**Background**

Suppliers of teaching kits and builders of small mobile robots need a ready-made rolling chassis on which they fit their own battery, motor driver, controller and sensors. The product is a six-wheel, shock-absorbing robot chassis for dry floors, yards and gravel. They resell it under their own kits, so it must take many different boards and be repairable by a student.

**Goals**

- Carry 6 kg on its upper surface, with every wheel driven.
- Reach at least 1.5 m/s on level ground with that load.
- Turn on the spot fully loaded, for a couple of seconds at a time.
- Give each wheel at least 25 mm of vertical travel.
- Keep at least 20 mm of ground clearance with 1 kg on board, and 10 mm with 6 kg, standing on a flat floor.
- Let a motor be changed with hand tools and no soldering.
- Let one hand switch cut all drives, within reach when the payload is on.

**Constraints**

- Volume: 5,000 a year.
- Storage bay: 310 mm long, 250 mm wide, 130 mm high, in any position of the suspension.
- Mass without the buyer's equipment: 1.6 kg at most.
- Supply: 12 V, with 24 W of rated drive power in all. The buyer's driver has two channels, one for each side of the vehicle, and its leads end in XT30 plugs.
- Mounting: M3 screws over most of the upper surface, and one place for a controller board with holes 58 x 49 mm apart.
- Environment: dust and grit, no standing water.
- Cost: 75 euros ex works, complete and assembled.

The designer's answer:

## What each wheel carries

The payload and a chassis of 1.4 kg make 7.4 kg, so a wheel carries 7.4 x 9.81 / 6 = 12.1 N. When the middle axle hangs over a hollow, four wheels carry 18.1 N each.

The hardest demand on the drive is a turn on the spot. A middle wheel then pushes straight along its tread, as hard as it grips. At a grip of 0.8 it takes 12.1 x 0.8 x 0.036 m = 0.35 N m, and pushes with about 10 N at the floor. The end wheels spend part of their grip sideways and need about 0.18 N m.

## Layout inside the storage bay

| Choice | Taken | Alternative, and why it loses |
|---|---|---|
| Drive | a gearmotor at each wheel | one motor a side: about 0.7 N m each, and belts that must cross three moving pivots |
| Suspension | arms that swing sideways | trailing arms: drive torque would work the springs; here the pivot bearings take it |
| Pivot place | 12.5 mm from the centreline | at the deck's edge: the wheel would tilt through about 38° for the same travel, not 23° |
| Wheel | 72 mm | 65 mm: about 8.5 mm of clearance at 6 kg, under the 10 mm asked |
| Shock's upper mount | tabs folded from the top deck | separate brackets: more parts and screws against the cost aim |

Axles 104 mm apart leave 32 mm between tyres and give 2 x 104 + 72 = 280 mm, which is also the length of the decks. The decks are 86 mm wide, 30 mm apart on eight posts.

## Arms and springs

The tyre's middle is 77 mm out from the pivot. The shock runs from a tab under the top deck to two ears on the arm, and is 69 mm long extended. Its 15 mm stroke lets the arm move from 5.3° below level to 17.3° above, which is 30 mm at the wheel.

The coil is 1.4 mm wire, 1.8 N/mm, with 1 mm of preload: 1.8 N extended and 1.8 x 16 = 29 N at the stop. Its lever about the pivot grows from 35 to 41 mm as the arm rises. Two small extension springs on each axle also pull the arms down. At 6 kg the arms settle near 9° up, with the shock about 9 mm in. An arm meets its stop at about 18 N on the wheel.

Each arm runs on two 3 x 7 x 3 mm flanged ball bearings, 29.6 mm apart. The 10 N push in a turn loads each with about 10 x 77 / 29.6 = 26 N across and, as the floor is then 36 mm below the pivot, 10 x 36 / 29.6 = 12 N up or down. A plain screw through the sheet would be cheaper, but would wear loose in grit.

## The gearmotor is also the axle

A 25 mm brushed gearmotor with a 34:1 spur gearhead turns at 500 rpm, or π x 0.072 x 500 / 60 = 1.88 m/s unloaded. Six at 4 W make the 24 W.

| | Needed | Available |
|---|---|---|
| Turn on the spot, middle wheel | 0.35 N m | 0.49 N m, for a moment |
| Level running, drag at 5% of weight | 0.02 N m | about 0.1 N m lasting |

The wheel overhangs on the 4 mm shaft. In a turn an end wheel is also pushed sideways at the floor, with up to 10 N. At the start of the shaft's flat, bending is then (12.1 N x 19.5 mm + 10 N x 36 mm) / 5.2 mm³ = 115 MPa, and about 168 MPa when four wheels carry all and the push grows to 14.5 N. Mild steel yields near 250 MPa, but this bending reverses at every turn of the wheel and the flat's end is a notch, so the shaft's life isn't shown: a fatigue sum needs the steel's grade from the motor's maker. A separate wheel bearing would spare the gearhead's bush, but six more housings don't fit the cost aim.

A brass coupling joins the shaft's flat to a 12 mm hexagon in the rim.

## A small oil damper

The 7 mm cylinder holds oil and a little air. The rod displaces 7 mm² x 15 mm = 0.1 ml, and 0.25 ml of air makes room for it. Two half-round notches in the piston's rim, 0.5 mm in radius, let the oil past and damp the motion. A brass guide pressed into the lower end holds the rod seal in; a threaded gland would need another thread in a 10.8 mm body. The spring seat's hub meets this guide at the end of the stroke.

## Sheet, moulds and bar at 5,000 a year

There are 30,000 of most corner parts a year, which pays for dies and moulds. Milled arms would be stiffer, but the cost aim rules them out.

| Piece | Material | Process and what it asks |
|---|---|---|
| Decks, brackets, arms | aluminium 5052-H32, 2 mm, painted | stamped and folded; 2 mm inside bend radius |
| Coupling | brass C360 | turned from hexagon bar |
| Rim | ABS, painted | injection moulded; draft, and slides for the bead seats |
| Tyre | natural rubber | moulded hollow, stripped off its core |
| Tyre foam | sponge | sliced from tube |
| Shock body | aluminium 6061-T6, anodised | turned |
| Rod | stainless steel 303 | turned, ground where the seal runs |
| Rod guide, eye bushes | brass C360 | turned |
| Cap, spring seat, rod end | PA6-GF30 | injection moulded; cap and rod end tapped |
| Piston | acetal | injection moulded |
| Coil | spring steel, nickel plated | wound |
| Distribution board | FR4 | etched and drilled |

Gearmotors, bearings, posts, extension springs, seals, fasteners, switch, fuses and connectors are bought.

With 60 N at the middle of a bay between posts, the top deck's worst section, beside a shock window, sees 30 N x 41 mm / 29.5 mm³ = 42 MPa. The alloy yields near 190 MPa.

## Leads that follow the arms

Each motor's two leads leave the inner end of its arm, rise through a window or a notch in the lower deck, and lie in a slack loop before they plug into the distribution board. Two XT30 inlets face the deck's left edge. Without fuses, three stalled motors would draw 3 x 7 = 21 A, so each side has its own 25 A pole of the switch. The inlets bear only 15 A for long, so each motor's feed has a resettable fuse on the board, which holds 0.65 A and trips at 1.3 A: no more than 3 x 1.3 = 3.9 A a side can last. Its resistance, 0.9 ohm at most beside the motor's 1.7, still lets 12 / 2.6 = 4.6 A through, and a middle motor takes about 2.6 A in a loaded turn. The switch stands on a folded tab, and its lever reaches about 17 mm beyond the decks' edge.

## Building and repairing it

1. Press the bearings into the arms, hang two arms in each bracket and hook on the extension springs.
2. Fit standoffs and posts to the lower deck, then the three axles, the board and the switch.
3. Lift the motors in from below, screw them on, and fit couplings and plugs.
4. Bolt the filled shocks to the loose top deck, middle pair first, while a long key still reaches their screws. Fasten the deck to the posts and the shocks to the arms, again middle pair first.
5. Fit the wheels.

To change a motor, take off its wheel, coupling and two screws, undo the shocks' six lower screws, end pairs first, and the top deck's eight screws, and lift the deck with its shocks to reach the plug.

## Check against the brief

| Target | Verdict |
|---|---|
| 6 kg payload | met standing on six wheels with the load centred, arms about 8° short of their stops |
| 1.5 m/s loaded | to be tested; 1.88 m/s unloaded |
| Turn on the spot at 6 kg | the torque suffices, 0.35 of 0.49 N m; the motors' heating and the fuses' delay are to be tested |
| 25 mm wheel travel | met: 30 mm |
| Clearance 20 mm at 1 kg, 10 mm at 6 kg | 1 kg: met, about 24 mm; 6 kg: to be tested, as the 12 mm worked out leaves only 2 mm for the tyres' give and the springs' tolerance |
| Motor change without soldering | met, with spares that come with leads and plug |
| One switch for all drives | met, reached from the side |
| 310 x 250 x 130 mm | met: 280 long, 226 wide with arms fully up, 116 high with arms fully down |
| 1.6 kg | met: 1.4 kg |
| 12 V, 24 W, two channels, XT30 | met |
| M3 mounting and 58 x 49 mm | met: 14 x 12 mm grid, interrupted at windows and posts |
| Dust and grit | to be tested; the motors have no added seals |
| 75 euros | not costed, which quotes for the bought and made parts must settle before release; stamped sheet, folded shock tabs and overhung wheels serve it |

Weak spots that stay open:

- A loaded turn asks more than the motors give continuously, so long spinning will overheat them. Each motor's fuse is there to stop that, but an end motor draws about 1.3 A in such a turn, which only just trips it. Before release, loaded spins must show that the fuses trip before a motor is hot enough to burn a hand, yet let a turn of a couple of seconds pass; if they can't do both, the fuses' rating must change.
- With 6 kg on four wheels the arms reach or all but reach their stops, where only about 2.5 mm remains under the motors. That is too little for gravel, so a stiffer coil must be worked out.
- The wheels tilt with the arms, so a loaded chassis runs on the tyres' inner shoulders, whose wear is to be tested.
- The wheel's load wears the gearhead's bush. The motor's maker must be asked what side load it bears, at the wheel's overhang, and for the grade of the shaft's steel, whose fatigue sum is still to be done.
- The guide's press fit alone keeps the shock closed, so its seat must be gauged.

design.py (build123d, millimetres) builds the pieces and their assembly, and ends with product, the parts list, where each made piece names the folder of its shop programs. Its other words: bodies: what moves as one, the first standing still; joins: how the copies of a body hold; joints: a tree, each at 0 in the pose drawn; stops: copies that meet at the end of a range; loops: pins that close a linkage; couples: gears, screws, belts and cables; rolls: how it runs on the floor; springs: their two ends; cables: drawn only; order: each copy with the way it comes from, and how far; show: about six seconds of the product at work; along: threaded on before the wire is fixed; carries: the load of its use; yearly: how many are made in a year; spec: the ratings, loads, sizes and flows of such a product; drives: what moves each axis; tools: tool points with their payload. Part 1 of 2:

FILE: design.py
"""Six-wheel sprung robot chassis: two decks, three axle modules, six swing arms with a gearmotor, a wheel and a shock each.

X runs along the chassis to the front, Y to the left, Z up. The end axles stand on the floor, settled under
the empty chassis; the middle pair of arms is swung up, as over a step.
"""
from math import acos, atan2, cos, degrees, dist, radians, sin, sqrt, tan

from build123d import *


UP = (Align.CENTER, Align.CENTER, Align.MIN)
DOWN = (Align.CENTER, Align.CENTER, Align.MAX)

# Sheet parts
T = 2
BEND_R = 2
M3_CLEAR = 3.4
EYE_CLEAR = 2.7

EDGE = 0.3  # chamfers and lead-ins of turned pieces

# Layout
WHEEL_D = 72
AXLE_PITCH = 104
AXLES = (-AXLE_PITCH, 0, AXLE_PITCH)
PIVOT_Y = 12.5
AXLE_DROP = 12  # the wheel's axis under the arm's pivot
PIVOT_DROP = 24  # the pivot under the lower deck
POST_L, POST_AF, POST_THREAD = 30, 5, 8
END_LIFT = -2
MIDDLE_LIFT = 10
STEP_LIFT = 12

# Decks
DECK_L, DECK_W, DECK_R = 280, 86, 5
POSTS = [(way * x, side * 34) for x in (21, 130) for way in (-1, 1) for side in (-1, 1)]
GRID_D, GRID_X, GRID_Y, GRID_START = 3.2, 14, 12, 5  # for M3 screws
END_ROW = 131
PI_L, PI_W = 58, 49  # the holes of a Raspberry Pi
BOARD_HOLES = [(-END_ROW, PI_W / 2), (PI_L - END_ROW, PI_W / 2), (-73, 36), (-29, 17), (26, 17), (83, 18), (103, 18.5), (-86, 18.5)]  # each on both sides
WINDOW_L, WINDOW_W, WINDOW_R = 18.5, 29, 6.5  # round each folded tab; its length counts from the axle
TAB_W, TAB_DEPTH, TAB_R = 25, 11, 4.5
FORK = 7  # between the tabs that hold a shock's upper eye
NOTCH_W, NOTCH_Y, NOTCH_R = 32, 22, 4
WIRE_WINDOW = [(42, 4), (58, 14), (66, 14)]  # corners of a quarter of the two windows
TIE_X, TIE_Y = 33, 3.3  # holes for cable ties
LOWER_HOLES = [*[(END_ROW, j * GRID_Y) for j in range(3)], (81, 31), (52, 31), (32, 31), (109, 17.5), (99, 17.5), (5, 17.5), (73, TIE_Y), (TIE_X, TIE_Y)]  # each in all four quarters
LOWER_HOLE_D = 2.7  # for M2.5 screws
BOLT_CIRCLE = 20  # four screws hold each pivot bracket

# Pivot: flanged ball bearing F683ZZ, and a collar on the bracket that touches only its inner ring
BEARING_BORE, BEARING_D, BEARING_W = 3, 7, 3
FLANGE_D, FLANGE_T = 8.1, 0.8
INNER_RING_D, SHIELD_D, SHIELD_SUNK = 4.3, 6.2, 0.3
SEAT_D = BEARING_D - 0.01
PIVOT_HOLE, COLLAR_H = BEARING_BORE + 0.2, 0.5
PIVOT_PLAY = 0.1  # a side, to slide the arm in; its cheeks spring that far with 2 N as the screws are tightened

# Swing arm, about its pivot, with Y outward
ARM_IN = 13.5  # half the room between the cheeks
ARM_L = 55.5  # pivot to the motor plate's outer face
CHEEK_R = 10
CHEEK_TOP, CHEEK_BOTTOM = -1.5, -20.5  # at the motor plate
CHEEK_BELLY = 24  # where the curved edges pass the two heights below
BELLY_TOP, BELLY_BOTTOM = 1.5, -17.5
SPRING_HOLE_D = 1.8
SPRING_HOLES = [(2, -8.7), (-2, -6.5)]  # the second is spare, for a shorter spring
PLATE_BELOW = 12.5  # motor plate under the wheel's axis
EAR, EAR_R, EAR_BELOW, EAR_FORK = (48, 9.5), 3.8, 5.5, 10  # two ears hold the shock's lower eye clear of their bends, on a neck that bears 700 N from it

# Pivot bracket
BEARING_FACE = ARM_IN + T + FLANGE_T
BRACKET_IN = BEARING_FACE + PIVOT_PLAY + COLLAR_H
BRACKET_W, BRACKET_FOOT, BRACKET_BELOW, BRACKET_R = 33, 44, 5, 5
BRACKET_HOLE_D, BRACKET_HOLE_DROP = 10, 11.5

# Gearmotor 25GA-370, with its shaft along Z from the front face
GEARBOX_D, GEARBOX_L, GEARBOX_WALL, GEARBOX_FRONT, GEARBOX_BACK = 25, 21, 1.2, 5, 3
MOTOR_D, MOTOR_L, CAN_WALL, MAGNET_T = 24.4, 31, 0.8, 3
ROTOR_D, ROTOR_L, ROTOR_SHAFT = 16, 14, 2
MOTOR_HOLES = 17
BOSS_D, BOSS_H = 7, 2.5
SHAFT_D, SHAFT_FLAT, SHAFT_L = 4, 3.5, 12
TAG_APART, TAG_L = 16, 3
MODULE, GEAR_PIN = 0.35, 1.5
MESHES = [(12, 22), (12, 20), (10, 22), (10, 22), (10, 23)]  # pinion and wheel, from the motor to the output: 34:1
MESH_Z, MESH_STEP, GEAR_W = -17.7, 2.3, 1.8

# Coupling: 12 mm hexagon, as on model car wheels
COUPLING_L, COUPLING_D, COUPLING_BORE, COUPLING_BORE_L = 18, 11, SHAFT_D + 0.02, 8.2
HEX_AF, HEX_L, HEX_CHAMFER = 12, 5.5, 1.2
COUPLING_Z = 4  # from the gearbox's face
SET_SCREW_AT, SET_SCREW_L = 4, 4

# Rim, with Z outward from its outer face
RIM_D, RIM_W, RIM_SEAT_D, RIM_BORE = 48.6, 28, 46, 43
RIM_FLANGE, RIM_EDGE_R, BEAD_W = 1.2, 0.6, 3
SPOKES, SPOKE_ROOT, SPOKE_TIP, SPOKE_KNEE_R = 12, 1.7, 3.6, 4
SPOKE_FRONT = [(8, -9.4), (15, -3.6), (22, -2.2)]  # radius and depth
SPOKE_BACK = [(8, -14.5), (16.5, -8.2), (22, -7.5)]
HUB_D, HUB_FACE, HUB_RECESS_D, HUB_RECESS, HUB_SEAT, SOCKET_L = 18, -9, 6.6, -12, -15.5, 5
LUGS, LUG_CIRCLE, LUG_POCKET_D, LUG_POCKET, LUG_D = 6, 12.2, 3.6, 3, 1.6
DRAFT = 1
WHEEL_Z = COUPLING_Z + COUPLING_L - HUB_SEAT  # the rim's outer face from the gearbox's
WHEEL_TURN = 10

# Tyre
TYRE_W, TYRE_WALL, TREAD_H, TREADS = 30.5, 1.8, 1.7, 24
BEAD_Z, BEAD_D = RIM_W / 2 - RIM_FLANGE, RIM_SEAT_D - 0.6  # the beads are stretched onto their seats
FOAM_W = 16  # a sponge ring in the tyre carries the tread
FOAM_D = WHEEL_D - 2 * (TREAD_H + TYRE_WALL)
# Each half of a chevron: corners of its blocks, along the tread and across it
TREAD_BLOCKS = [[(-3.4, 0.5), (2, 0.5), (4.6, 4), (1, 5.9)], [(1.7, 7), (5.3, 5.1), (8, 11), (3.9, 12.2)]]
SHOULDER_BLOCK = [(4.2, 13.2), (8.4, 12), (8.5, 16), (5.6, 16)]  # on every other chevron

# Shock, with Z from the upper eye toward the lower
SHOCK_L, STROKE = 69, 15  # the stroke ends with the motors still 2.5 mm over a flat floor
TOP_EYE_Y, TOP_EYE_DROP = 8, 7
EYE_D, EYE_W, LOWER_EYE_W = 6.8, FORK - 0.8, EAR_FORK - 0.8
BUSH_D, BUSH_BORE, BUSH_L, LOWER_BUSH_L = 4, 2.6, FORK - 0.2, EAR_FORK - 0.2
EYE_BORE = BUSH_D + 0.2
CAP_D, CAP_TOP, CAP_END = 14, 4.5, 14.5
BODY_D, BODY_END = 10.8, 41.5
ROD_D = 3
COIL_D, COIL_WIRE, COIL_TURNS, COIL_FREE = 14, 1.4, 11, 45  # 1.8 N/mm, 1 mm of preload: an arm gives from 1.9 N on its wheel, and is on its stop at 18 N
SEAT_Z, SEAT_T, SEAT_SPIGOT = 58.5, 1.6, 11
ROD_END_D = 5.8
# Its inside holds 0.75 ml of 500 cSt silicone oil, and 0.25 ml of air that makes room for the rod
CAP_FLOOR, CAP_THREAD, CAP_PITCH, CAP_CORE, CAP_TAPPED = 6.5, 10, 0.75, 9.3, 6.8
DIMPLE_D, DIMPLE = 4.4, 1.6
CAP_SEAL, SEAL_SQUEEZE = 1, 0.25  # O-ring 7 x 1
BODY_BORE, BODY_FLOOR, BODY_PILOT, BODY_RELIEF = 7, 35, 9, 1.3
BODY_TOP = CAP_FLOOR + CAP_SEAL - SEAL_SQUEEZE
BODY_THREAD = BODY_TOP + 1.9
ROD_SEAL, GLAND_D, GLAND_Z, GLAND_LEAD = 1.5, 5.5, 36.5, 0.25  # O-ring 3 x 1.5
GUIDE_D, GUIDE_L = 7, 3
GUIDE_Z, GUIDE_PRESS, GUIDE_BORE = BODY_END - GUIDE_L, GUIDE_D + 0.045, ROD_D + 0.02  # H7/s8: the fit alone holds guide and seal in against the oil
PISTON_T, PISTON_PORT = 2, 1
CLIP_GROOVE, GROOVE_W, CLIP_D, CLIP_T = 1.9, 0.6, 4.5, 0.5  # DIN 6799 1.9
PISTON_Z = BODY_FLOOR - CLIP_T - PISTON_T
CLIP_GROOVES = (PISTON_Z - GROOVE_W, PISTON_Z + PISTON_T)  # where they begin, one on each side of the piston
ROD_GROUND, ROD_CLEAR = ROD_D - 0.02, ROD_D + 0.2
ROD_TIP, ROD_THREAD, ROD_PITCH, ROD_RELIEF = 30.5, 2.5, 0.45, 1.2
ROD_END_Z = SEAT_Z + SEAT_T
ROD_FOOT = ROD_END_Z + 6.4

# Tension spring
PULL_D, PULL_WIRE, PULL_TURNS, PULL_HOOK = 3.6, 0.6, 28, 4.5

# Switch, on a tab that is folded up in the notch of the lower deck's left edge; its lever stands out above the tyres
SWITCH_X, SWITCH_Y, SWITCH_UP = 52, 31, 15  # on the tab's inner face, and over the deck
SWITCH_TAB_W, SWITCH_TAB_H = 19, 25
SWITCH_D, SWITCH_BUSH, SWITCH_L, SWITCH_W, SWITCH_H = 12, 12, 29, 19, 20
SWITCH_PIVOT, SWITCH_BALL, SWITCH_LEVER, SWITCH_TIP, SWITCH_TILT = 7.8, 8.6, 21.7, 6, 13
SWITCH_TAGS, SWITCH_POLES, SWITCH_TAG_L = 9.5, 10.5, 8
SWITCH_NUT, SWITCH_NUT_H = 15, 2.5
SWITCH_HOLE, SWITCH_KEY = SWITCH_D + 0.2, (0.8, 1.6)  # a key in the tab's hole keeps the switch from turning

# Distribution board, about its middle; its front half serves the right side's motors, its rear half the left side's
PCB_L, PCB_W, PCB_T, PCB_R = 64, 34, 1.6, 2
PCB_AT = (-57, (DECK_W - PCB_W) / 2)
PCB_SCREWS, PCB_SCREW_HOLE = [(-25, 11), (25, 11), (0, -5)], 3.2
STANDOFFS, STANDOFF_D, STANDOFF_L = [(PCB_AT[0] + x, PCB_AT[1] + y) for x, y in PCB_SCREWS], 4.2, 6
FEED_X, FEED_YS, FEED_HOLE = 2.8, (9.5, 2), 2.15  # where the leads to the switch and back from it are soldered in
# Inlets XT30PW-M, about their pins
INLET_W, INLET_H, INLET_L, INLET_FRONT, INLET_MOUTH = 9.9, 5.2, 9, 13.1, 6
INLET_PITCH, INLET_PIN, INLET_HOLE = 5, 1.6, 1.9
INLET_LEG, INLET_LEG_HOLE = (5.5, 10), 1
INLET_X, INLET_Y = 13, PCB_W / 2 - INLET_FRONT
# Motor sockets JST B2P-VH and their plugs VHR-2N, about their pins
VH_W, VH_FRONT, VH_BACK, VH_BASE, VH_MATED = 7.86, 4.8, 2, 3.2, 16.5
VH_PITCH, VH_PIN, VH_PIN_H, VH_HOLE = 3.96, 1.14, 10.9, 1.7
VH_WALL_W, VH_WALL_T, VH_WALL_H, VH_CATCH, VH_BARB = 5.46, 1.2, 9.4, 7.6, 0.5
VH_X, VH_STEP, VH_Y = 8.5, 9, -11.2
PIN_TAIL = 3.5  # from the board's top
# Resettable fuses, one for each motor
FUSE_W, FUSE_T, FUSE_H, FUSE_FOOT = 9.7, 3.1, 15.2, 3
FUSE_PITCH, FUSE_PIN, FUSE_KINK, FUSE_HOLE = 5.1, 0.5, 1.4, 0.9
FUSES = [(10.6, -1, 0), (21.2, -1, 0), (29.2, 1, 90)]  # a side's three, behind its sockets: X, Y and turn

# Wiring
WIRE_D, FEED_D = 1.8, 2.8
TIE_W, TIE_T, TIE_HEAD = 2.5, 1, (5, 4.7, 3.6)


def polar(r, angle):
    return r * cos(radians(angle)), r * sin(radians(angle))


def turned(point, angle):
    return polar(dist(point, (0, 0)), degrees(atan2(point[1], point[0])) + angle)


PIVOT_Z = WHEEL_D / 2 - turned((ARM_L - T + WHEEL_Z - RIM_W / 2, -AXLE_DROP), END_LIFT)[1]
LOWER_Z = PIVOT_Z + PIVOT_DROP  # undersides of the decks
TOP_Z = LOWER_Z + T + POST_L
TOP_EYE = (TOP_EYE_Y, TOP_Z - TOP_EYE_DROP)
ARM_FLAT = ARM_L - T - BEND_R  # where the cheeks and ears begin to bend into the motor plate


def swung(point, lift):
    """Y and Z of a left arm's point in the chassis, with the arm swung up by lift."""
    y, z = turned(point, lift)
    return PIVOT_Y + y, PIVOT_Z + z


def shock_length(lift):
    return dist(TOP_EYE, swung(EAR, lift))


def shock_lean(lift):
    y, z = swung(EAR, lift)
    return degrees(atan2(TOP_EYE[1] - z, y - TOP_EYE[0]))


def angle_at_pivot(length):
    a, b = dist(TOP_EYE, (PIVOT_Y, PIVOT_Z)), dist(EAR, (0, 0))
    return degrees(acos((a * a + b * b - length * length) / (2 * a * b)))


# The arm's lift with the shock fully out and fully in: -5.3 and 17.3 degrees, which is 30 mm at the wheel
DROOP, BUMP = (angle_at_pivot(shock_length(0)) - angle_at_pivot(length) for length in (SHOCK_L, SHOCK_L - STROKE))


# ---------------------------------------------------------------- Sheet parts

def bend_section(x, y):
    """A right-angled bend about (x, y), in the quarter toward +X and +Y."""
    with BuildSketch() as section:
        with Locations((x, y)):
            Circle(BEND_R + T)
            Circle(BEND_R, mode=Mode.SUBTRACT)
            Rectangle(BEND_R + T, BEND_R + T, align=Align.MIN, mode=Mode.INTERSECT)
    return section.sketch


def grid_holes():
    """The top deck's grid, left out round windows and posts, and the holes for controller boards."""
    columns = [-END_ROW, *(GRID_START + GRID_X * i for i in range(-9, 9)), END_ROW]
    grid = [(x, GRID_Y * j) for x in columns for j in range(-3, 4)]
    for_boards = [(x, side * y) for x, y in BOARD_HOLES for side in (-1, 1)]
    clear = [(x, y) for x, y in grid
             if not (abs(y) < WINDOW_W / 2 + GRID_D and any(abs(x - axle) < WINDOW_L + GRID_D for axle in AXLES))
             and all(dist((x, y), post) > 2 * GRID_D for post in POSTS) and all(dist((x, y), hole) > GRID_D for hole in for_boards)]
    return clear + for_boards


def top_deck_outline():
    with BuildSketch() as outline:
        RectangleRounded(DECK_L, DECK_W, DECK_R)
        with BuildSketch(mode=Mode.PRIVATE) as pair:
            RectangleRounded(2 * WINDOW_L, WINDOW_W, WINDOW_R)
            Rectangle(FORK - 2 * BEND_R, WINDOW_W, mode=Mode.SUBTRACT)  # the bridge that the tabs hang from
        with Locations(*[(x, 0) for x in AXLES]):
            add(pair.sketch, mode=Mode.SUBTRACT)
        with Locations(*grid_holes()):
            Circle(GRID_D / 2, mode=Mode.SUBTRACT)
        with Locations(*POSTS):
            Circle(M3_CLEAR / 2, mode=Mode.SUBTRACT)
    return outline.sketch


def tab_outline():
    """A shock tab, below its bend, from the deck's underside."""
    with BuildSketch() as outline:
        with Locations((0, -BEND_R)):
            Rectangle(TAB_W, TAB_DEPTH - BEND_R, align=(Align.CENTER, Align.MAX))
        fillet(outline.vertices().group_by(Axis.Y)[0], TAB_R)
        with Locations((-TOP_EYE_Y, -TOP_EYE_DROP), (TOP_EYE_Y, -TOP_EYE_DROP)):
            Circle(EYE_CLEAR / 2, mode=Mode.SUBTRACT)
    return outline.sketch


def make_top_deck():
    with BuildPart() as tabs:
        extrude(Plane.XZ * bend_section(FORK / 2 - BEND_R, -BEND_R), amount=TAB_W / 2, both=True)
        extrude(Plane.YZ.offset(FORK / 2) * tab_outline(), amount=T, dir=(1, 0, 0))
        mirror(about=Plane.YZ)
    with BuildPart() as deck:
        extrude(top_deck_outline(), amount=T)
        with Locations(*[(x, 0) for x in AXLES]):
            add(tabs.part)
    return deck.part


def bracket_holes():
    return [polar(BOLT_CIRCLE / 2, 90 * k) for k in range(4)]


def lower_deck_holes():
    """Left out where the switch's tab and the board's standoffs stand."""
    holes = sorted({(way * x, side * y) for x, y in LOWER_HOLES for way in (-1, 1) for side in (-1, 1)})
    return [hole for hole in holes if all(dist(hole, other) > 2 * STANDOFF_D for other in [*STANDOFFS, (SWITCH_X, SWITCH_Y)])]


def lower_deck_outline():
    with BuildSketch() as outline:
        Rectangle(DECK_L, DECK_W)
        with Locations(*[(x, side * DECK_W / 2) for x in AXLES for side in (-1, 1)]):
            Rectangle(NOTCH_W, DECK_W - 2 * NOTCH_Y, mode=Mode.SUBTRACT)  # the shocks pass here
        with Locations((SWITCH_X, SWITCH_Y - BEND_R)):
            Rectangle(SWITCH_TAB_W + 2 * T, DECK_W, align=(Align.CENTER, Align.MIN), mode=Mode.SUBTRACT)
        fillet([v for v in outline.vertices() if abs(v.X) < DECK_L / 2 and v.Y != SWITCH_Y - BEND_R], NOTCH_R)
        fillet([v for v in outline.vertices() if abs(v.X) == DECK_L / 2], DECK_R)
        fillet([v for v in outline.vertices() if v.Y == SWITCH_Y - BEND_R], T / 2)
        with BuildSketch(mode=Mode.PRIVATE) as windows:
            Polygon(*[(x, -y) for x, y in WIRE_WINDOW], *WIRE_WINDOW[::-1], align=None)
            fillet(windows.vertices(), T)
            mirror(about=Plane.YZ)
        add(windows.sketch, mode=Mode.SUBTRACT)
        with Locations(*POSTS, *[(axle + x, y) for axle in AXLES for x, y in bracket_holes()]):
            Circle(M3_CLEAR / 2, mode=Mode.SUBTRACT)
        with Locations(*lower_deck_holes()):
            Circle(LOWER_HOLE_D / 2, mode=Mode.SUBTRACT)
        with Locations(*STANDOFFS):
            Circle(STANDOFF_D / 2, mode=Mode.SUBTRACT)
    return outline.sketch


def switch_tab_outline():
    """Above its bend, from the deck's top"""
    with BuildSketch() as outline:
        with Locations((0, BEND_R)):
            Rectangle(SWITCH_TAB_W, SWITCH_TAB_H - BEND_R, align=(Align.CENTER, Align.MIN))
        fillet(outline.vertices().group_by(Axis.Y)[-1], TAB_R)
        with Locations((0, SWITCH_UP)):
            Circle(SWITCH_HOLE / 2, mode=Mode.SUBTRACT)
            with Locations((SWITCH_HOLE / 2, 0)):
                Rectangle(*SWITCH_KEY, align=(Align.MAX, Align.CENTER))
    return outline.sketch


def make_lower_deck():
    along_edge = Plane((SWITCH_X, SWITCH_Y, T), x_dir=(1, 0, 0), z_dir=(0, -1, 0))
    across_edge = Plane(along_edge.origin, x_dir=(0, 1, 0), z_dir=(-1, 0, 0))
    with BuildPart() as deck:
        extrude(lower_deck_outline(), amount=T)
        extrude(across_edge * bend_section(-BEND_R, -BEND_R), amount=SWITCH_TAB_W / 2, both=True)
        extrude(along_edge * switch_tab_outline(), amount=T, dir=(0, 1, 0))
    return deck.part


def bracket_web_outline():
    with BuildSketch() as outline:
        Rectangle(2 * (BRACKET_IN - BEND_R), BRACKET_W)
        with Locations(*bracket_holes()):
            Circle(M3_CLEAR / 2, mode=Mode.SUBTRACT)
    return outline.sketch


def bracket_flange_outline():
    """A flange of the pivot bracket, below its bend, from the deck's underside."""
    top, foot = -T - BEND_R, -PIVOT_DROP - BRACKET_BELOW
    with BuildSketch() as outline:
        Polygon((-BRACKET_W / 2, top), (-BRACKET_FOOT / 2, foot), (BRACKET_FOOT / 2, foot), (BRACKET_W / 2, top), align=None)
        fillet(outline.vertices().group_by(Axis.Y)[0], BRACKET_R)
        with Locations((0, -BRACKET_HOLE_DROP)):
            Circle(BRACKET_HOLE_D / 2, mode=Mode.SUBTRACT)
        with Locations((-PIVOT_Y, -PIVOT_DROP), (PIVOT_Y, -PIVOT_DROP)):
            Circle(PIVOT_HOLE / 2, mode=Mode.SUBTRACT)
    return outline.sketch


def make_pivot_bracket():
    with BuildPart() as bracket:
        extrude(Plane.XZ * bend_section(BRACKET_IN - BEND_R, -T - BEND_R), amount=BRACKET_W / 2, both=True)
        extrude(Plane.YZ.offset(BRACKET_IN) * bracket_flange_outline(), amount=T, dir=(1, 0, 0))
        with BuildSketch(Plane.YZ.offset(BRACKET_IN)):  # collars, drawn inward from the pivot holes
            with Locations((-PIVOT_Y, -PIVOT_DROP), (PIVOT_Y, -PIVOT_DROP)):
                Circle((PIVOT_HOLE + T) / 2)
                Circle(PIVOT_HOLE / 2, mode=Mode.SUBTRACT)
        extrude(amount=-COLLAR_H)
        mirror(about=Plane.YZ)
        extrude(bracket_web_outline(), amount=T, dir=(0, 0, -1))
    return bracket.part


def cheek_outline():
    """A cheek of the arm, from the pivot to its bend."""
    top, bottom = polar(CHEEK_R, 60), polar(CHEEK_R, 245)
    with BuildSketch() as outline:
        with BuildLine():
            ThreePointArc(top, (-CHEEK_R, 0), bottom)
            ThreePointArc(bottom, (CHEEK_BELLY, BELLY_BOTTOM), (ARM_FLAT, CHEEK_BOTTOM))
            Line((ARM_FLAT, CHEEK_BOTTOM), (ARM_FLAT, CHEEK_TOP))
            ThreePointArc((ARM_FLAT, CHEEK_TOP), (CHEEK_BELLY, BELLY_TOP), top)
        make_face()
        Circle(SEAT_D / 2, mode=Mode.SUBTRACT)
        with Locations(*SPRING_HOLES):
            Circle(SPRING_HOLE_D / 2, mode=Mode.SUBTRACT)
    return outline.sketch


def ear_outline():
    """An ear for the shock's lower eye, up to its bend."""
    with BuildSketch() as outline:
        with Locations((EAR[0] - EAR_R, EAR[1] - EAR_BELOW)):
            Rectangle(ARM_FLAT - EAR[0] + EAR_R, EAR_BELOW + EAR_R, align=Align.MIN)
        fillet(outline.vertices().group_by(Axis.X)[0], EAR_R)
        with Locations(EAR):
            Circle(EYE_CLEAR / 2, mode=Mode.SUBTRACT)
    return outline.sketch


def motor_plate_outline():
    """The arm's outer web between its bends; its neck carries the ears."""
    half, neck = ARM_IN - BEND_R, EAR_FORK / 2 - BEND_R
    foot, throat = -AXLE_DROP - PLATE_BELOW, EAR[1] - EAR_BELOW - T
    with BuildSketch() as outline:
        Polygon((0, foot), (half / 2, foot), (half, CHEEK_BOTTOM), (half, CHEEK_TOP), (half / 2, throat), (neck, throat),
                (neck, EAR[1] + EAR_R), (0, EAR[1] + EAR_R), align=None)
        fillet([v for v in outline.vertices() if abs(v.X - half / 2) < 0.01], 2 * T)
        fillet([v for v in outline.vertices() if dist((v.X, v.Y), (neck, throat)) < 0.01], T / 2)
        mirror(about=Plane.YZ)
        with Locations((0, -AXLE_DROP)):
            Circle(BOSS_D / 2 + 0.1, mode=Mode.SUBTRACT)
            with GridLocations(0, MOTOR_HOLES, 1, 2):
                Circle(M3_CLEAR / 2, mode=Mode.SUBTRACT)
    return outline.sketch


def make_swing_arm():
    with BuildPart() as arm:
        extrude(Plane.YZ.offset(ARM_IN) * cheek_outline(), amount=T, dir=(1, 0, 0))
        seat = arm.faces().filter_by(GeomType.CYLINDER).filter_by(lambda face: face.radius == SEAT_D / 2)[0]
        chamfer(seat.edges().sort_by(Axis.X)[-1], EDGE)  # leads the bearing in
        extrude(Plane.XY.offset(CHEEK_BOTTOM) * bend_section(ARM_IN - BEND_R, ARM_FLAT), amount=CHEEK_TOP - CHEEK_BOTTOM)
        extrude(Plane.YZ.offset(EAR_FORK / 2) * ear_outline(), amount=T, dir=(1, 0, 0))
        extrude(Plane.XY.offset(EAR[1] - EAR_BELOW) * bend_section(EAR_FORK / 2 - BEND_R, ARM_FLAT), amount=EAR_BELOW + EAR_R)
        mirror(about=Plane.YZ)
        extrude(Plane.XZ.offset(-ARM_L) * motor_plate_outline(), amount=T, dir=(0, -1, 0))
    return arm.part


# ---------------------------------------------------------------- Wheel

def make_coupling():
    bore, neck, corner = COUPLING_BORE / 2, COUPLING_L - HEX_L, HEX_AF / 2 + 1
    outside = [(COUPLING_D / 2 - EDGE, 0), (COUPLING_D / 2, EDGE), (COUPLING_D / 2, neck), (corner, neck), (corner, COUPLING_L - HEX_CHAMFER), (corner - HEX_CHAMFER, COUPLING_L)]
    inside = [(1.5, COUPLING_L), (1.5, COUPLING_BORE_L + 0.3), (bore, COUPLING_BORE_L), (bore, EDGE), (bore + EDGE, 0)]  # M3 for the wheel screw
    with BuildPart() as coupling:
        with BuildSketch(Plane.XZ):
            Polygon(*outside, *inside, align=None)
        revolve(axis=Axis.Z)
        with BuildSketch():
            RegularPolygon(HEX_AF / 2, 6, major_radius=False)
        extrude(amount=COUPLING_L, mode=Mode.INTERSECT)
        with Locations(Location((0, 0, SET_SCREW_AT), (-90, 0, 0))):
            Cylinder(1.5, COUPLING_D, align=UP, mode=Mode.SUBTRACT)  # M3 for the set screw
    return coupling.part


def make_rim():
    lip, seat, bore, lean = RIM_D / 2, RIM_SEAT_D / 2, RIM_BORE / 2, tan(radians(DRAFT))
    waist, rib = SPOKE_BACK[-1][1], RIM_FLANGE + BEAD_W
    bead_seat = [(lip, 0), (lip, RIM_FLANGE - 0.1), (seat, RIM_FLANGE), (seat, rib), (lip - 0.3, rib + 0.2), (lip - 0.3, rib + 1), (seat, rib + 1.5)]
    with BuildPart() as spoke:
        with BuildSketch(Plane.XY.offset(SPOKE_BACK[0][1])):
            root, tip = SPOKE_BACK[0][0], SPOKE_BACK[-1][0]
            Polygon((root - 1, -SPOKE_ROOT / 2), (tip + 1, -SPOKE_TIP / 2), (tip + 1, SPOKE_TIP / 2), (root - 1, SPOKE_ROOT / 2), align=None)
        extrude(amount=-SPOKE_BACK[0][1], taper=DRAFT)
        with BuildSketch(Plane.XZ) as crank:
            Polygon(*SPOKE_BACK, *SPOKE_FRONT[::-1], align=None)
            fillet([v for v in crank.vertices() if root < v.X < tip], SPOKE_KNEE_R)
        revolve(axis=Axis.Z, mode=Mode.INTERSECT)
    with BuildPart() as rim:
        with BuildSketch(Plane.XZ) as barrel:
            Polygon((bore, waist), (bore + (RIM_W + waist) * lean, -RIM_W), *[(r, z - RIM_W) for r, z in bead_seat],
                    *[(r, -z) for r, z in bead_seat[::-1]], (bore + 0.9, 0), (bore + 0.7, -1.2), (bore + 0.1, -1.5), align=None)
            fillet(barrel.vertices().group_by(Axis.Y)[-1], RIM_EDGE_R)
        revolve(axis=Axis.Z)
        with BuildSketch(Plane.XZ) as hub:
            back = HUB_SEAT - SOCKET_L
            Polygon((0, back), (HUB_D / 2 - 0.2, back), (HUB_D / 2, SPOKE_BACK[0][1] + 0.7), (HUB_D / 2 - 0.1, HUB_FACE), (HUB_RECESS_D / 2 + 0.1, HUB_FACE),
                    (HUB_RECESS_D / 2, HUB_RECESS), (0, HUB_RECESS), align=None)
        revolve(axis=Axis.Z)
        with PolarLocations(0, SPOKES):
            add(spoke.part)
        with BuildSketch(Plane.XY.offset(HUB_FACE - LUG_POCKET)):  # mock wheel nuts in their pockets
            with PolarLocations(LUG_CIRCLE / 2, LUGS, start_angle=180 / SPOKES):
                Circle(LUG_POCKET_D / 2)
                Circle(LUG_D / 2, mode=Mode.SUBTRACT)
        extrude(amount=LUG_POCKET, mode=Mode.SUBTRACT)
        with BuildSketch(Plane.XY.offset(HUB_SEAT)):  # socket for the 12 mm hexagon
            RegularPolygon(HEX_AF / 2 + 0.1, 6, major_radius=False)
        extrude(amount=-SOCKET_L, taper=-DRAFT / 2, mode=Mode.SUBTRACT)
        chamfer(rim.edges().filter_by(GeomType.LINE).filter_by_position(Axis.Z, back - 0.01, back + 0.01), EDGE)
        Cylinder(M3_CLEAR / 2, RIM_W, align=DOWN, mode=Mode.SUBTRACT)
    return rim.part


def tyre_section(crown, side, bead):
    """The tyre's section, filled in to the axis: from the points of its beads round the side walls to the radius crown."""
    with BuildSketch(Plane.XZ) as section:
        with BuildLine():
            for way in (-1, 1):
                foot = [(r, way * z) for r, z in [(0, bead[0][1]), *bead]]
                widest, shoulder = (WHEEL_D / 2 - 7, way * side), (crown - 1.1, way * (side - 4.6))
                Polyline(*foot)
                TangentArc(widest, foot[-1], tangent=(-1, 0))
                TangentArc(widest, shoulder, tangent=(1, 0))
            ThreePointArc(shoulder, (crown, 0), (shoulder[0], -shoulder[1]))
            Line(foot[0], (0, -foot[0][1]))
        make_face()
    return section.sketch


def make_tyre_core():
    """The air inside the tyre, with the rim's room."""
    with BuildPart() as core:
        revolve(tyre_section(WHEEL_D / 2 - TREAD_H - TYRE_WALL, TYRE_W / 2 - TYRE_WALL, [(RIM_D / 2 + 1, BEAD_Z - BEAD_W)]), axis=Axis.Z)
        Cylinder(BEAD_D / 2, TYRE_W)
    return core.part


def make_tyre():
    bead = [(RIM_D / 2 + 0.1, BEAD_Z), (RIM_D / 2 + 0.1, RIM_W / 2 - 0.4)]
    with BuildPart() as blocks:  # two pitches of the tread
        for way, stagger in ((1, 0), (-1, 0.25)):
            for k, outlines in enumerate((TREAD_BLOCKS, [*TREAD_BLOCKS, SHOULDER_BLOCK])):
                for corners in outlines:
                    along = sum(u for u, _ in corners) / len(corners)
                    angle = 360 * (k + stagger) / TREADS + degrees(along / (WHEEL_D / 2))
                    with BuildSketch(Plane(polar(WHEEL_D / 2 - 6, angle), x_dir=polar(1, angle + 90), z_dir=polar(1, angle))):
                        Polygon(*[(u - along, way * w) for u, w in corners[::way]], align=None)
                    extrude(amount=7)
    with BuildPart() as tyre:
        with PolarLocations(0, TREADS // 2):
            add(blocks.part)
        revolve(tyre_section(WHEEL_D / 2, TYRE_W / 2 - 0.2, bead), axis=Axis.Z, mode=Mode.INTERSECT)
        revolve(tyre_section(WHEEL_D / 2 - TREAD_H, TYRE_W / 2, bead), axis=Axis.Z)
        add(make_tyre_core(), mode=Mode.SUBTRACT)  # hollow
    return tyre.part


def make_tyre_foam():
    return make_ring(RIM_SEAT_D, FOAM_D, FOAM_W)


# ---------------------------------------------------------------- Shock

def make_shock_cap():
    with BuildPart() as cap:
        with BuildSketch(Plane.YZ):
            Circle(EYE_D / 2)
            Rectangle(EYE_D, CAP_FLOOR - 0.5, align=(Align.CENTER, Align.MIN))
        extrude(amount=EYE_W / 2, both=True, taper=DRAFT)
        with BuildSketch(Plane.XZ) as cup:
            Polygon((0, CAP_TOP), (CAP_D / 2, CAP_TOP + 0.8), (CAP_D / 2, CAP_END), (CAP_THREAD / 2, CAP_END), (CAP_THREAD / 2, CAP_END - CAP_TAPPED),  # M10 x 0.75
                    (CAP_CORE / 2, CAP_END - CAP_TAPPED), (CAP_CORE / 2, CAP_FLOOR), (0, CAP_FLOOR), align=None)
            fillet(cup.vertices().group_by(Axis.X)[-1].sort_by(Axis.Y)[0], 1.2)
            fillet([v for v in cup.vertices() if dist((v.X, v.Y), (CAP_CORE / 2, CAP_FLOOR)) < 0.01], 0.4)
        revolve(axis=Axis.Z)
        fillet([e for e in cap.edges() if e.geom_type not in (GeomType.LINE, GeomType.CIRCLE) and CAP_TOP < e.center().Z < CAP_FLOOR], 0.6)
        Cylinder(EYE_BORE / 2, EYE_W, rotation=(0, 90, 0), mode=Mode.SUBTRACT)
        with Locations((0, 0, CAP_FLOOR)):  # keeps the wall under the eye even
            Cone(DIMPLE_D / 2 - 0.6, DIMPLE_D / 2, DIMPLE, align=DOWN, mode=Mode.SUBTRACT)
        fillet(cap.edges().filter_by(GeomType.CIRCLE).filter_by_position(Axis.Z, CAP_FLOOR - DIMPLE - 0.01, CAP_FLOOR - DIMPLE + 0.01), 0.6)
    return cap.part


def make_shock_body():
    pilot, crest, shell = BODY_PILOT / 2, CAP_THREAD / 2, BODY_D / 2
    outside = [(pilot, BODY_TOP), (pilot, BODY_THREAD - 0.5), (crest, BODY_THREAD), (crest, CAP_END - BODY_RELIEF), (pilot, CAP_END - BODY_RELIEF),
               (pilot, CAP_END), (shell, CAP_END), (shell, BODY_END - EDGE), (shell - EDGE, BODY_END)]
    inside = [(GUIDE_D / 2 + EDGE, BODY_END), (GUIDE_D / 2, BODY_END - EDGE), (GUIDE_D / 2, GUIDE_Z),
              (GLAND_D / 2 + GLAND_LEAD, GUIDE_Z), (GLAND_D / 2, GUIDE_Z - GLAND_LEAD), (GLAND_D / 2, GLAND_Z), (ROD_CLEAR / 2, GLAND_Z),
              (ROD_CLEAR / 2, BODY_FLOOR), (BODY_BORE / 2, BODY_FLOOR), (BODY_BORE / 2, BODY_TOP + EDGE / 2), (BODY_BORE / 2 + EDGE / 2, BODY_TOP)]
    with BuildPart() as body:
        with BuildSketch(Plane.XZ):
            Polygon(*outside, *inside, align=None)
        revolve(axis=Axis.Z)
    return body.part


def make_rod_guide():
    with BuildPart() as guide:
        Cylinder(GUIDE_PRESS / 2, GUIDE_L, align=UP)
        chamfer(guide.edges().sort_by(Axis.Z)[0], EDGE)
        Cylinder(GUIDE_BORE / 2, GUIDE_L, align=UP, mode=Mode.SUBTRACT)
        Cone(GUIDE_BORE / 2 + EDGE, GUIDE_BORE / 2, EDGE, align=UP, mode=Mode.SUBTRACT)
    return guide.part


def make_shock_rod():
    with BuildPart() as rod:
        with Locations((0, 0, ROD_TIP)):
            Cylinder(ROD_GROUND / 2, ROD_END_Z - ROD_TIP, align=UP)
            Cylinder(ROD_THREAD / 2, ROD_FOOT - ROD_TIP, align=UP)  # M2.5; the rod end seats on the shoulder
        chamfer(rod.edges().filter_by(GeomType.CIRCLE).sort_by(Axis.Z)[0], EDGE)
        chamfer(rod.edges().filter_by(GeomType.CIRCLE).sort_by(Axis.Z)[-1], EDGE)
        for z in CLIP_GROOVES:
            with BuildSketch(Plane.XY.offset(z)):
                Circle(ROD_D)
                Circle(CLIP_GROOVE / 2, mode=Mode.SUBTRACT)
            extrude(amount=GROOVE_W, mode=Mode.SUBTRACT)
        with BuildSketch(Plane.XY.offset(ROD_END_Z)):  # thread relief
            Circle(ROD_D)
            Circle(CLIP_GROOVE / 2, mode=Mode.SUBTRACT)
        extrude(amount=ROD_RELIEF, mode=Mode.SUBTRACT)
    return rod.part


def make_piston():
    with BuildPart() as piston:
        with BuildSketch():
            Circle(BODY_BORE / 2 - 0.1)
            Circle(ROD_D / 2 + 0.05, mode=Mode.SUBTRACT)
            with PolarLocations(BODY_BORE / 2, 2):
                Circle(PISTON_PORT / 2, mode=Mode.SUBTRACT)  # the oil passes here
        extrude(amount=PISTON_T)
    return piston.part


def make_spring_seat():
    """A dish under the coil. Its hub meets the rod guide at the end of the stroke."""
    hub, bore = BODY_END + STROKE - SEAT_Z, ROD_CLEAR / 2
    with BuildPart() as seat:
        with BuildSketch(Plane.XZ) as section:
            Polygon((bore, hub), (ROD_END_D / 2, hub), (ROD_END_D / 2 + 0.1, 0), (SEAT_SPIGOT / 2 - 1.2, 0), (SEAT_SPIGOT / 2 - 1.1, -1.6), (SEAT_SPIGOT / 2 - 0.1, -1.6),
                    (SEAT_SPIGOT / 2, 0), (COIL_D / 2, 0), (COIL_D / 2, SEAT_T - 0.6), (COIL_D / 2 - 0.6, SEAT_T), (bore, SEAT_T), align=None)
            fillet([v for v in section.vertices() if v.Y == 0 and v.X < COIL_D / 2], 0.4)
        revolve(axis=Axis.Z)
    return seat.part


def make_rod_end():
    """About the lower eye."""
    shank = SHOCK_L - ROD_END_Z
    with BuildPart() as end:
        with BuildSketch(Plane.YZ):
            Circle(EYE_D / 2)
        extrude(amount=LOWER_EYE_W / 2, both=True, taper=2 * DRAFT)
        Cylinder(ROD_END_D / 2, shank, align=DOWN)
        Cylinder(EYE_BORE / 2, LOWER_EYE_W, rotation=(0, 90, 0), mode=Mode.SUBTRACT)
        Cylinder(ROD_THREAD / 2, shank, align=DOWN, mode=Mode.SUBTRACT)  # M2.5
    return end.part


def make_eye_bush(length=BUSH_L):
    """Longer than the eye is wide, so that the screw can't draw the fork shut on the eye"""
    with BuildPart() as bush:
        Cylinder(BUSH_D / 2, length)
        chamfer(bush.edges().sort_by(Axis.Z)[-1], EDGE / 2)
        Cylinder(BUSH_BORE / 2, length, mode=Mode.SUBTRACT)
    return bush.part


def make_lower_eye_bush():
    return make_eye_bush(LOWER_BUSH_L)


def coil_length(lift):
    return SEAT_Z - CAP_END - SHOCK_L + shock_length(lift)


def make_shock_spring(lift=END_LIFT):
    with BuildPart() as spring:
        Cylinder(COIL_D / 2, coil_length(lift), align=UP)
        Cylinder(COIL_D / 2 - COIL_WIRE, coil_length(lift), align=UP, mode=Mode.SUBTRACT)
    return spring.part


def make_middle_shock_spring():
    return make_shock_spring(MIDDLE_LIFT)


# ---------------------------------------------------------------- Distribution board

def inlet_at(side):
    return -side * INLET_X, INLET_Y


def socket_at(side, k):
    """Socket k of a side's three, counted from the board's middle."""
    return -side * (VH_X + k * VH_STEP), VH_Y


def feed_at(side, k):
    """A side's lead 0 goes to the switch, and its lead 1 comes back."""
    return -side * FEED_X, FEED_YS[k]


def fuse_holes(side):
    ends = [(x, y, polar(FUSE_PITCH / 2, turn + half)) for x, y, turn in FUSES for half in (0, 180)]
    return [(-side * x + end[0], y + end[1]) for x, y, end in ends]


def make_distribution_board():
    with BuildPart() as board:
        with BuildSketch():
            RectangleRounded(PCB_L, PCB_W, PCB_R)
            with Locations(*PCB_SCREWS):
                Circle(PCB_SCREW_HOLE / 2, mode=Mode.SUBTRACT)
            for side in (-1, 1):
                with Locations(inlet_at(side)):
                    with GridLocations(INLET_PITCH, 0, 2, 1):
                        Circle(INLET_HOLE / 2, mode=Mode.SUBTRACT)
                    with Locations(INLET_LEG, (-INLET_LEG[0], INLET_LEG[1])):
                        Circle(INLET_LEG_HOLE / 2, mode=Mode.SUBTRACT)
                with Locations(*[socket_at(side, k) for k in range(len(AXLES))]):
                    with GridLocations(VH_PITCH, 0, 2, 1):
                        Circle(VH_HOLE / 2, mode=Mode.SUBTRACT)
                with Locations(*fuse_holes(side)):
                    Circle(FUSE_HOLE / 2, mode=Mode.SUBTRACT)
                with Locations(feed_at(side, 0), feed_at(side, 1)):
                    Circle(FEED_HOLE / 2, mode=Mode.SUBTRACT)
        extrude(amount=PCB_T)
    return board.part


# ---------------------------------------------------------------- Bought parts

def hook_reach(lift):
    """From the chassis' middle to the wire of a tension spring's hook, which bears on the inner side of its hole."""
    r = (PULL_D - PULL_WIRE) / 2
    return swung(SPRING_HOLES[0], lift)[0] - (SPRING_HOLE_D - PULL_WIRE) / 2 + r - sqrt(r * r - T * T / 4)


def make_tension_spring(lift=END_LIFT):
    """Along Z about its middle, with a side hook at each end; the hooks' middles lie on X = 0, in the cheek."""
    r, reach = (PULL_D - PULL_WIRE) / 2, hook_reach(lift)
    half = reach - PULL_HOOK
    with BuildPart() as spring:
        with BuildLine(Plane.XZ):
            Line((r + 0.1, half - PULL_WIRE / 4), (r + 0.1, reach - r))
            arc = TangentArc((r + 0.1, reach - r), (-r, reach - r), tangent=(0, 1))
            Line(arc @ 1, (-r, reach - 2 * r))
        with BuildSketch(Plane.XY.offset(half - PULL_WIRE / 4)):
            with Locations((r + 0.1, 0)):
                Circle(PULL_WIRE / 2)
        sweep()
        mirror(about=Plane.XY)
        with BuildLine():
            coil = Helix(2 * half / PULL_TURNS, 2 * half, r, center=(2 * r, 0, -half)).rotate(Axis((2 * r, 0, 0), (0, 0, 1)), 180)
        with BuildSketch(Plane(coil @ 0, z_dir=coil % 0)):
            Circle(PULL_WIRE / 2)
        sweep(path=coil, is_frenet=True)
    return spring.part


def make_middle_tension_spring():
    return make_tension_spring(MIDDLE_LIFT)


def make_post():
    with BuildPart() as post:
        Cylinder(0.59 * POST_AF, POST_L, align=UP)
        chamfer(post.edges().filter_by(GeomType.CIRCLE), 0.4)
        with BuildSketch():
            RegularPolygon(POST_AF / 2, 6, major_radius=False)
        extrude(amount=POST_L, mode=Mode.INTERSECT)
        with Locations((0, 0, 0), (0, 0, POST_L - POST_THREAD)):
            Cylinder(1.5, POST_THREAD, align=UP, mode=Mode.SUBTRACT)
    return post.part


def make_pan_screw(length, d=3, head_d=5.6, head_h=2.4):
    """ISO 7045"""
    with BuildPart() as screw:
        Cylinder(head_d / 2, head_h, align=UP)
        fillet(screw.edges().sort_by(Axis.Z)[-1], 0.55 * head_h)
        Cylinder(d / 2, length, align=DOWN)
        chamfer(screw.edges().sort_by(Axis.Z)[0], 0.12 * d)
        with BuildSketch(Plane.XY.offset(head_h)):
            Rectangle(d, 0.25 * d)
            Rectangle(0.25 * d, d)
        extrude(amount=-0.6 * head_h, mode=Mode.SUBTRACT)
    return screw.part


def make_button_screw(length, d=2.5, head_d=4.7, head_h=1.5, key=1.5):
    """ISO 7380"""
    with BuildPart() as screw:
        Cylinder(head_d / 2, head_h, align=UP)
        fillet(screw.edges().sort_by(Axis.Z)[-1], 0.8 * head_h)
        Cylinder(d / 2, length, align=DOWN)
        chamfer(screw.edges().sort_by(Axis.Z)[0], 0.12 * d)
        with BuildSketch(Plane.XY.offset(head_h)):
            RegularPolygon(key / 2, 6, major_radius=False)
        extrude(amount=-1, mode=Mode.SUBTRACT)
    return screw.part


def make_set_screw():
    """ISO 4026 M3"""
    with BuildPart() as screw:
        Cylinder(1.5, SET_SCREW_L, align=DOWN)
        chamfer(screw.edges().sort_by(Axis.Z)[0], 0.36)
        with BuildSketch():
            RegularPolygon(0.75, 6, major_radius=False)
        extrude(amount=-1.5, mode=Mode.SUBTRACT)
    return screw.part


def make_nut(d, flats, hexagon, height):
    """ISO 10511 with its nylon collar, or a plain nut where the hexagon is the whole height."""
    with BuildPart() as nut:
        Cylinder(0.59 * flats, hexagon, align=UP)
        chamfer(nut.edges().filter_by(GeomType.CIRCLE), 0.08 * flats)
        with BuildSketch():
            RegularPolygon(flats / 2, 6, major_radius=False)
        extrude(amount=hexagon, mode=Mode.INTERSECT)
        if height > hexagon:
            with Locations((0, 0, hexagon)):
                Cone(0.47 * flats, 0.4 * flats, height - hexagon, align=UP)
        Cylinder(d / 2, height, align=UP, mode=Mode.SUBTRACT)
    return nut.part


def make_ring(bore, outside, height):
    with BuildPart() as ring:
        Cylinder(outside / 2, height, align=UP)
        Cylinder(bore / 2, height, align=UP, mode=Mode.SUBTRACT)
    return ring.part


def make_bearing_outer():
    with BuildPart() as ring:
        Cylinder(BEARING_D / 2, BEARING_W, align=UP)
        chamfer(ring.edges().sort_by(Axis.Z)[-1], 0.2)
        Cylinder(FLANGE_D / 2, FLANGE_T, align=UP)
        Cylinder(INNER_RING_D / 2 + 0.03, BEARING_W, align=UP, mode=Mode.SUBTRACT)
        with Locations((0, 0, 0), (0, 0, BEARING_W - SHIELD_SUNK)):
            Cylinder(SHIELD_D / 2, SHIELD_SUNK, align=UP, mode=Mode.SUBTRACT)
    return ring.part


def make_o_ring(bore, cord):
    with BuildPart() as ring:
        Torus((bore + cord) / 2, cord / 2)
    return ring.part


def make_e_clip():
    with BuildPart() as clip:
        with BuildSketch():
            Circle(CLIP_D / 2)
            Circle(CLIP_GROOVE / 2, mode=Mode.SUBTRACT)
            Rectangle(CLIP_D, 0.85 * CLIP_GROOVE, align=(Align.MIN, Align.CENTER), mode=Mode.SUBTRACT)
        extrude(amount=CLIP_T)
    return clip.part

def gear_centres():
    """The motor's axis, the two pins on which the four compound gears run in turn, and the output's axis."""
    first, between, *_, last = [MODULE * sum(mesh) / 2 for mesh in MESHES]
    apart = degrees(acos((first ** 2 + last ** 2 - between ** 2) / (2 * first * last)))
    a, b = polar(first, -apart / 2), polar(last, apart / 2)
    return [(0, 0), a, b, a, b, (0, 0)]


def gear_angles():
    """How rotor, gears and output stand so that each tooth meets a gap."""
    centres, angles = gear_centres(), [WHEEL_TURN]
    for k in reversed(range(len(MESHES))):
        pinion, wheel = MESHES[k]
        line = degrees(atan2(centres[k][1] - centres[k + 1][1], centres[k][0] - centres[k + 1][0]))
        angles.insert(0, line + 180 - (180 - wheel * (line - angles[0])) / pinion)
    return angles


def gear_outline(teeth):
    pitch = MODULE * teeth / 2
    flank = [(pitch - 1.25 * MODULE, 0.55 if teeth < 17 else 0.9), (pitch, 0.68), (pitch + 0.9 * MODULE, 0.26)]  # radius, half thickness in modules
    side = lambda k, way: [polar(r, 360 * k / teeth + way * degrees(w * MODULE / r)) for r, w in flank]
    with BuildSketch() as outline:
        with BuildLine():
            for k in range(teeth):
                ThreePointArc(*side(k, -1))
                Line(side(k, -1)[-1], side(k, 1)[-1])
                ThreePointArc(*side(k, 1)[::-1])
                Line(side(k, 1)[0], side(k + 1, -1)[0])
        make_face()
    return outline.sketch


def make_gear(k):
    """Compound gear k of 1 to 4: the wheel of one mesh under the pinion of the next."""
    z = MESH_Z + (k - 1) * MESH_STEP
    with BuildPart() as gear:
        extrude(Plane.XY.offset(z) * gear_outline(MESHES[k - 1][1]), amount=GEAR_W, dir=(0, 0, 1))
        top = -GEARBOX_FRONT - 0.1 if k == len(MESHES) - 1 else z + 2 * MESH_STEP - 0.1
        extrude(Plane.XY.offset(z + GEAR_W) * gear_outline(MESHES[k][0]), amount=top - z - GEAR_W, dir=(0, 0, 1))
        Cylinder(GEAR_PIN / 2 + 0.02, GEARBOX_L, align=DOWN, mode=Mode.SUBTRACT)
    return gear.part


def make_output_shaft():
    z = MESH_Z + (len(MESHES) - 1) * MESH_STEP
    with BuildPart() as shaft:
        with Locations((0, 0, z)):
            Cylinder(SHAFT_D / 2, SHAFT_L - z, align=UP)
        chamfer(shaft.edges().sort_by(Axis.Z)[-1], 0.3)
        extrude(Plane.XY.offset(z) * gear_outline(MESHES[-1][1]), amount=-GEARBOX_FRONT - 0.1 - z, dir=(0, 0, 1))
        with Locations((0, SHAFT_FLAT - SHAFT_D / 2, COUPLING_Z)):
            Box(SHAFT_D, SHAFT_D, SHAFT_L, align=(Align.CENTER, Align.MIN, Align.MIN), mode=Mode.SUBTRACT)
    return shaft.part


def make_gearbox():
    room = GEARBOX_L - GEARBOX_FRONT - GEARBOX_BACK
    with BuildPart() as box:
        Cylinder(GEARBOX_D / 2, GEARBOX_L, align=DOWN)
        chamfer(box.edges().sort_by(Axis.Z)[-1], 1)
        chamfer(box.edges().sort_by(Axis.Z)[0], 0.4)
        Cylinder(BOSS_D / 2, BOSS_H, align=UP)
        with Locations((0, 0, -GEARBOX_FRONT)):
            Cylinder(GEARBOX_D / 2 - GEARBOX_WALL, room, align=DOWN, mode=Mode.SUBTRACT)
            with Locations(*gear_centres()[1:3]):
                Cylinder(GEAR_PIN / 2, room, align=DOWN)
        Cylinder(SHAFT_D / 2 + 0.02, 2 * GEARBOX_FRONT, mode=Mode.SUBTRACT)  # bronze bush
        with Locations((0, 0, -GEARBOX_L)):
            Cylinder(3, GEARBOX_BACK, align=UP, mode=Mode.SUBTRACT)  # the motor's pinion enters here
        with GridLocations(0, MOTOR_HOLES, 1, 2):
            Cylinder(1.5, GEARBOX_FRONT, align=DOWN, mode=Mode.SUBTRACT)
    return box.part


def make_motor_can():
    back = -GEARBOX_L - MOTOR_L
    with BuildPart() as can:
        with Locations((0, 0, back)):
            Cylinder(MOTOR_D / 2, MOTOR_L, align=UP)
            fillet(can.edges().filter_by(GeomType.CIRCLE), 0.8)
            Cylinder(3.2, 1.5, align=DOWN)  # rear bush
            with GridLocations(TAG_APART, 0, 2, 1):
                Box(0.5, 2, TAG_L, align=DOWN)  # solder tags
        with Locations((0, 0, back + 2)):
            Cylinder(MOTOR_D / 2 - CAN_WALL, MOTOR_L - 3.5, align=UP, mode=Mode.SUBTRACT)
            with GridLocations(7.1, 0, 2, 1):
                Box(3, 2, 4, align=UP)  # brushes
        with BuildSketch(Plane.XY.offset(back + 9)):  # two magnet arcs
            Circle(MOTOR_D / 2 - CAN_WALL)
            Circle(MOTOR_D / 2 - CAN_WALL - MAGNET_T, mode=Mode.SUBTRACT)
            Rectangle(MOTOR_D, 6, mode=Mode.SUBTRACT)
        extrude(amount=ROTOR_L + 4)
        with Locations((0, 0, back - 1)):
            Cylinder(ROTOR_SHAFT / 2 + 0.02, MOTOR_L + 1, align=UP, mode=Mode.SUBTRACT)
    return can.part


def make_motor_rotor():
    back = -GEARBOX_L - MOTOR_L
    with BuildPart() as rotor:
        with Locations((0, 0, back - 0.8)):
            Cylinder(ROTOR_SHAFT / 2, MOTOR_L + 2, align=UP)
        with Locations((0, 0, back + 2.1)):
            Cylinder(2, 6, align=UP)  # commutator
        with Locations((0, 0, back + 8)):
            Cylinder(ROTOR_D / 2 - 2, ROTOR_L + 6, align=UP)  # windings
        with BuildSketch(Plane.XY.offset(back + 11)):  # three poles
            Circle(ROTOR_D / 2)
            with PolarLocations(ROTOR_D / 2, 3):
                Rectangle(4.4, 2, mode=Mode.SUBTRACT)
        extrude(amount=ROTOR_L)
        extrude(Plane.XY.offset(-GEARBOX_L + 0.1) * gear_outline(MESHES[0][0]), amount=GEARBOX_L + MESH_Z + GEAR_W, dir=(0, 0, 1))
    return rotor.part


def make_switch():
    """Case, tags and threaded bush; the panel lies on Z = 0."""
    with BuildPart() as switch:
        Box(SWITCH_L, SWITCH_W, SWITCH_H, align=DOWN)
        chamfer(switch.edges().group_by(Axis.Z)[0], 1.2)
        Cylinder(SWITCH_D / 2, SWITCH_BUSH, align=UP)
        chamfer(switch.edges().sort_by(Axis.Z)[-1], 0.6)
        with Locations((SWITCH_D / 2, 0, 0)):
            Box(1.8, 1.9, SWITCH_BUSH, align=UP, mode=Mode.SUBTRACT)  # keyway
        with Locations((0, 0, SWITCH_PIVOT - SWITCH_BALL / 2 - 0.05)):
            Cylinder(SWITCH_BALL / 2 + 0.05, SWITCH_BUSH, align=UP, mode=Mode.SUBTRACT)
        with Locations((SWITCH_TAGS / 2, 0, -SWITCH_H)):
            with GridLocations(SWITCH_TAGS, SWITCH_POLES, 2, 2):
                Box(0.8, 6.3, SWITCH_TAG_L, align=DOWN)
    return switch.part


def make_switch_lever():
    with BuildPart() as lever:
        Sphere(SWITCH_BALL / 2)
        Cone(2, SWITCH_TIP / 2, SWITCH_LEVER, align=UP)
        fillet(lever.edges().sort_by(Axis.Z)[-1], 2.4)
    return lever.part


def make_inlet():
    """It stands on Z = 0 with its mouth toward +Y; the cut corners on its minus side key it."""
    with BuildPart() as inlet:
        with BuildSketch(Plane.XZ.offset(-INLET_FRONT)) as shell:
            Rectangle(INLET_W, INLET_H, align=(Align.CENTER, Align.MIN))
            chamfer(shell.vertices().group_by(Axis.X)[-1], 1.4)
            fillet(shell.vertices().group_by(Axis.X)[0], 0.6)
        extrude(amount=INLET_L)
        with BuildSketch(Plane.XZ.offset(-INLET_FRONT)):
            add(shell.sketch_local)
            offset(amount=-0.6)
        extrude(amount=INLET_MOUTH, mode=Mode.SUBTRACT)
        with BuildSketch(Plane.XZ.offset(1 - INLET_FRONT)):  # pins, which turn down into the board behind
            with Locations((-INLET_PITCH / 2, INLET_H / 2), (INLET_PITCH / 2, INLET_H / 2)):
                Circle(1)
        extrude(amount=INLET_FRONT)
        with Locations((-INLET_PITCH / 2, 0, -PIN_TAIL), (INLET_PITCH / 2, 0, -PIN_TAIL)):
            Cylinder(INLET_PIN / 2, PIN_TAIL + INLET_H / 2, align=UP)
        for side in (-1, 1):  # two soldered legs take the plug's push and pull
            with Locations((side * INLET_LEG[0], INLET_LEG[1], INLET_H / 2)):
                Box(1.6, 2, 1.6)
                Box(0.4, 0.7, PIN_TAIL + INLET_H / 2, align=DOWN)
    return inlet.part


def make_motor_socket():
    """It stands on Z = 0; the wall behind its pins keys the plug and has the catch for its latch."""
    wall = VH_BACK + VH_WALL_T
    with BuildPart() as socket:
        with Locations((0, VH_BACK, 0)):
            Box(VH_W, VH_FRONT + VH_BACK, VH_BASE, align=(Align.CENTER, Align.MAX, Align.MIN))
        with BuildSketch(Plane.YZ):
            Polygon((VH_BACK, 0), (wall, 0), (wall, VH_CATCH), (wall + VH_BARB, VH_CATCH), (wall - EDGE, VH_WALL_H), (VH_BACK, VH_WALL_H), align=None)
        extrude(amount=VH_WALL_W / 2, both=True)
        with Locations((-VH_PITCH / 2, 0, -PIN_TAIL), (VH_PITCH / 2, 0, -PIN_TAIL)):
            Box(VH_PIN, VH_PIN, PIN_TAIL + VH_PIN_H, align=UP)
    return socket.part


def make_motor_plug():
    """As it sits on its socket."""
    back, barb, latch = VH_BACK - 0.1, VH_BACK + VH_WALL_T + 0.05, VH_BACK + VH_WALL_T + VH_BARB + 0.05
    with BuildPart() as plug:
        with Locations((0, back, VH_BASE)):
            Box(VH_W, VH_FRONT + back, VH_MATED - VH_BASE, align=(Align.CENTER, Align.MAX, Align.MIN))
        chamfer(plug.edges().group_by(Axis.Z)[0], EDGE)
        with BuildSketch(Plane.YZ):
            Polygon((back, VH_MATED - 2), (latch, VH_MATED - 2), (latch, VH_CATCH - 0.05), (barb, VH_CATCH - 0.05), (latch, VH_CATCH - 1.5), (latch + 0.9, VH_CATCH - 1.5),
                    (latch + 0.9, VH_MATED - 1), (back, VH_MATED - 1), align=None)
        extrude(amount=VH_WALL_W / 2 - 0.5, both=True)
        with Locations((-VH_PITCH / 2, 0, VH_BASE), (VH_PITCH / 2, 0, VH_BASE)):
            Box(VH_PIN + 0.06, VH_PIN + 0.06, VH_PIN_H - VH_BASE + 0.5, align=UP, mode=Mode.SUBTRACT)
    return plug.part


def make_motor_fuse():
    """It stands on Z = 0, on the kinks in its leads."""
    with BuildPart() as fuse:
        with BuildSketch(Plane.XZ):
            with Locations((0, (FUSE_FOOT + FUSE_H) / 2)):
                RectangleRounded(FUSE_W, FUSE_H - FUSE_FOOT, FUSE_W / 3)
        extrude(amount=FUSE_T / 2, both=True)
        with Locations((-FUSE_PITCH / 2, 0, 0), (FUSE_PITCH / 2, 0, 0)):
            Cylinder(FUSE_KINK / 2, FUSE_FOOT + 1, align=UP)
            Cylinder(FUSE_PIN / 2, PIN_TAIL, align=DOWN)
    return fuse.part


def make_cable_tie(width, height):
    """Closed through two holes round the deck and what lies on it, with its head below; the deck's top lies on Z = 0."""
    with BuildPart() as tie:
        with BuildSketch(Plane.XZ):
            with Locations((0, (height - T) / 2)):
                RectangleRounded(width + 2 * TIE_T, height + T + 2 * TIE_T, TIE_T)
                Rectangle(width, height + T, mode=Mode.SUBTRACT)
        extrude(amount=TIE_W / 2, both=True)
        with Locations((-(width + TIE_T) / 2, 0, -T)):
            Box(*TIE_HEAD, align=DOWN)
    return tie.part


# ---------------------------------------------------------------- Places

DECK_TOP = Pos(0, 0, LOWER_Z + T)
PCB_TOP = Pos(*PCB_AT, LOWER_Z + STANDOFF_L + PCB_T)
SOCKET_ORDER = {-1: (-AXLE_PITCH, AXLE_PITCH, 0), 1: (AXLE_PITCH, 0, -AXLE_PITCH)}  # the axles that a side's sockets serve, from the board's middle
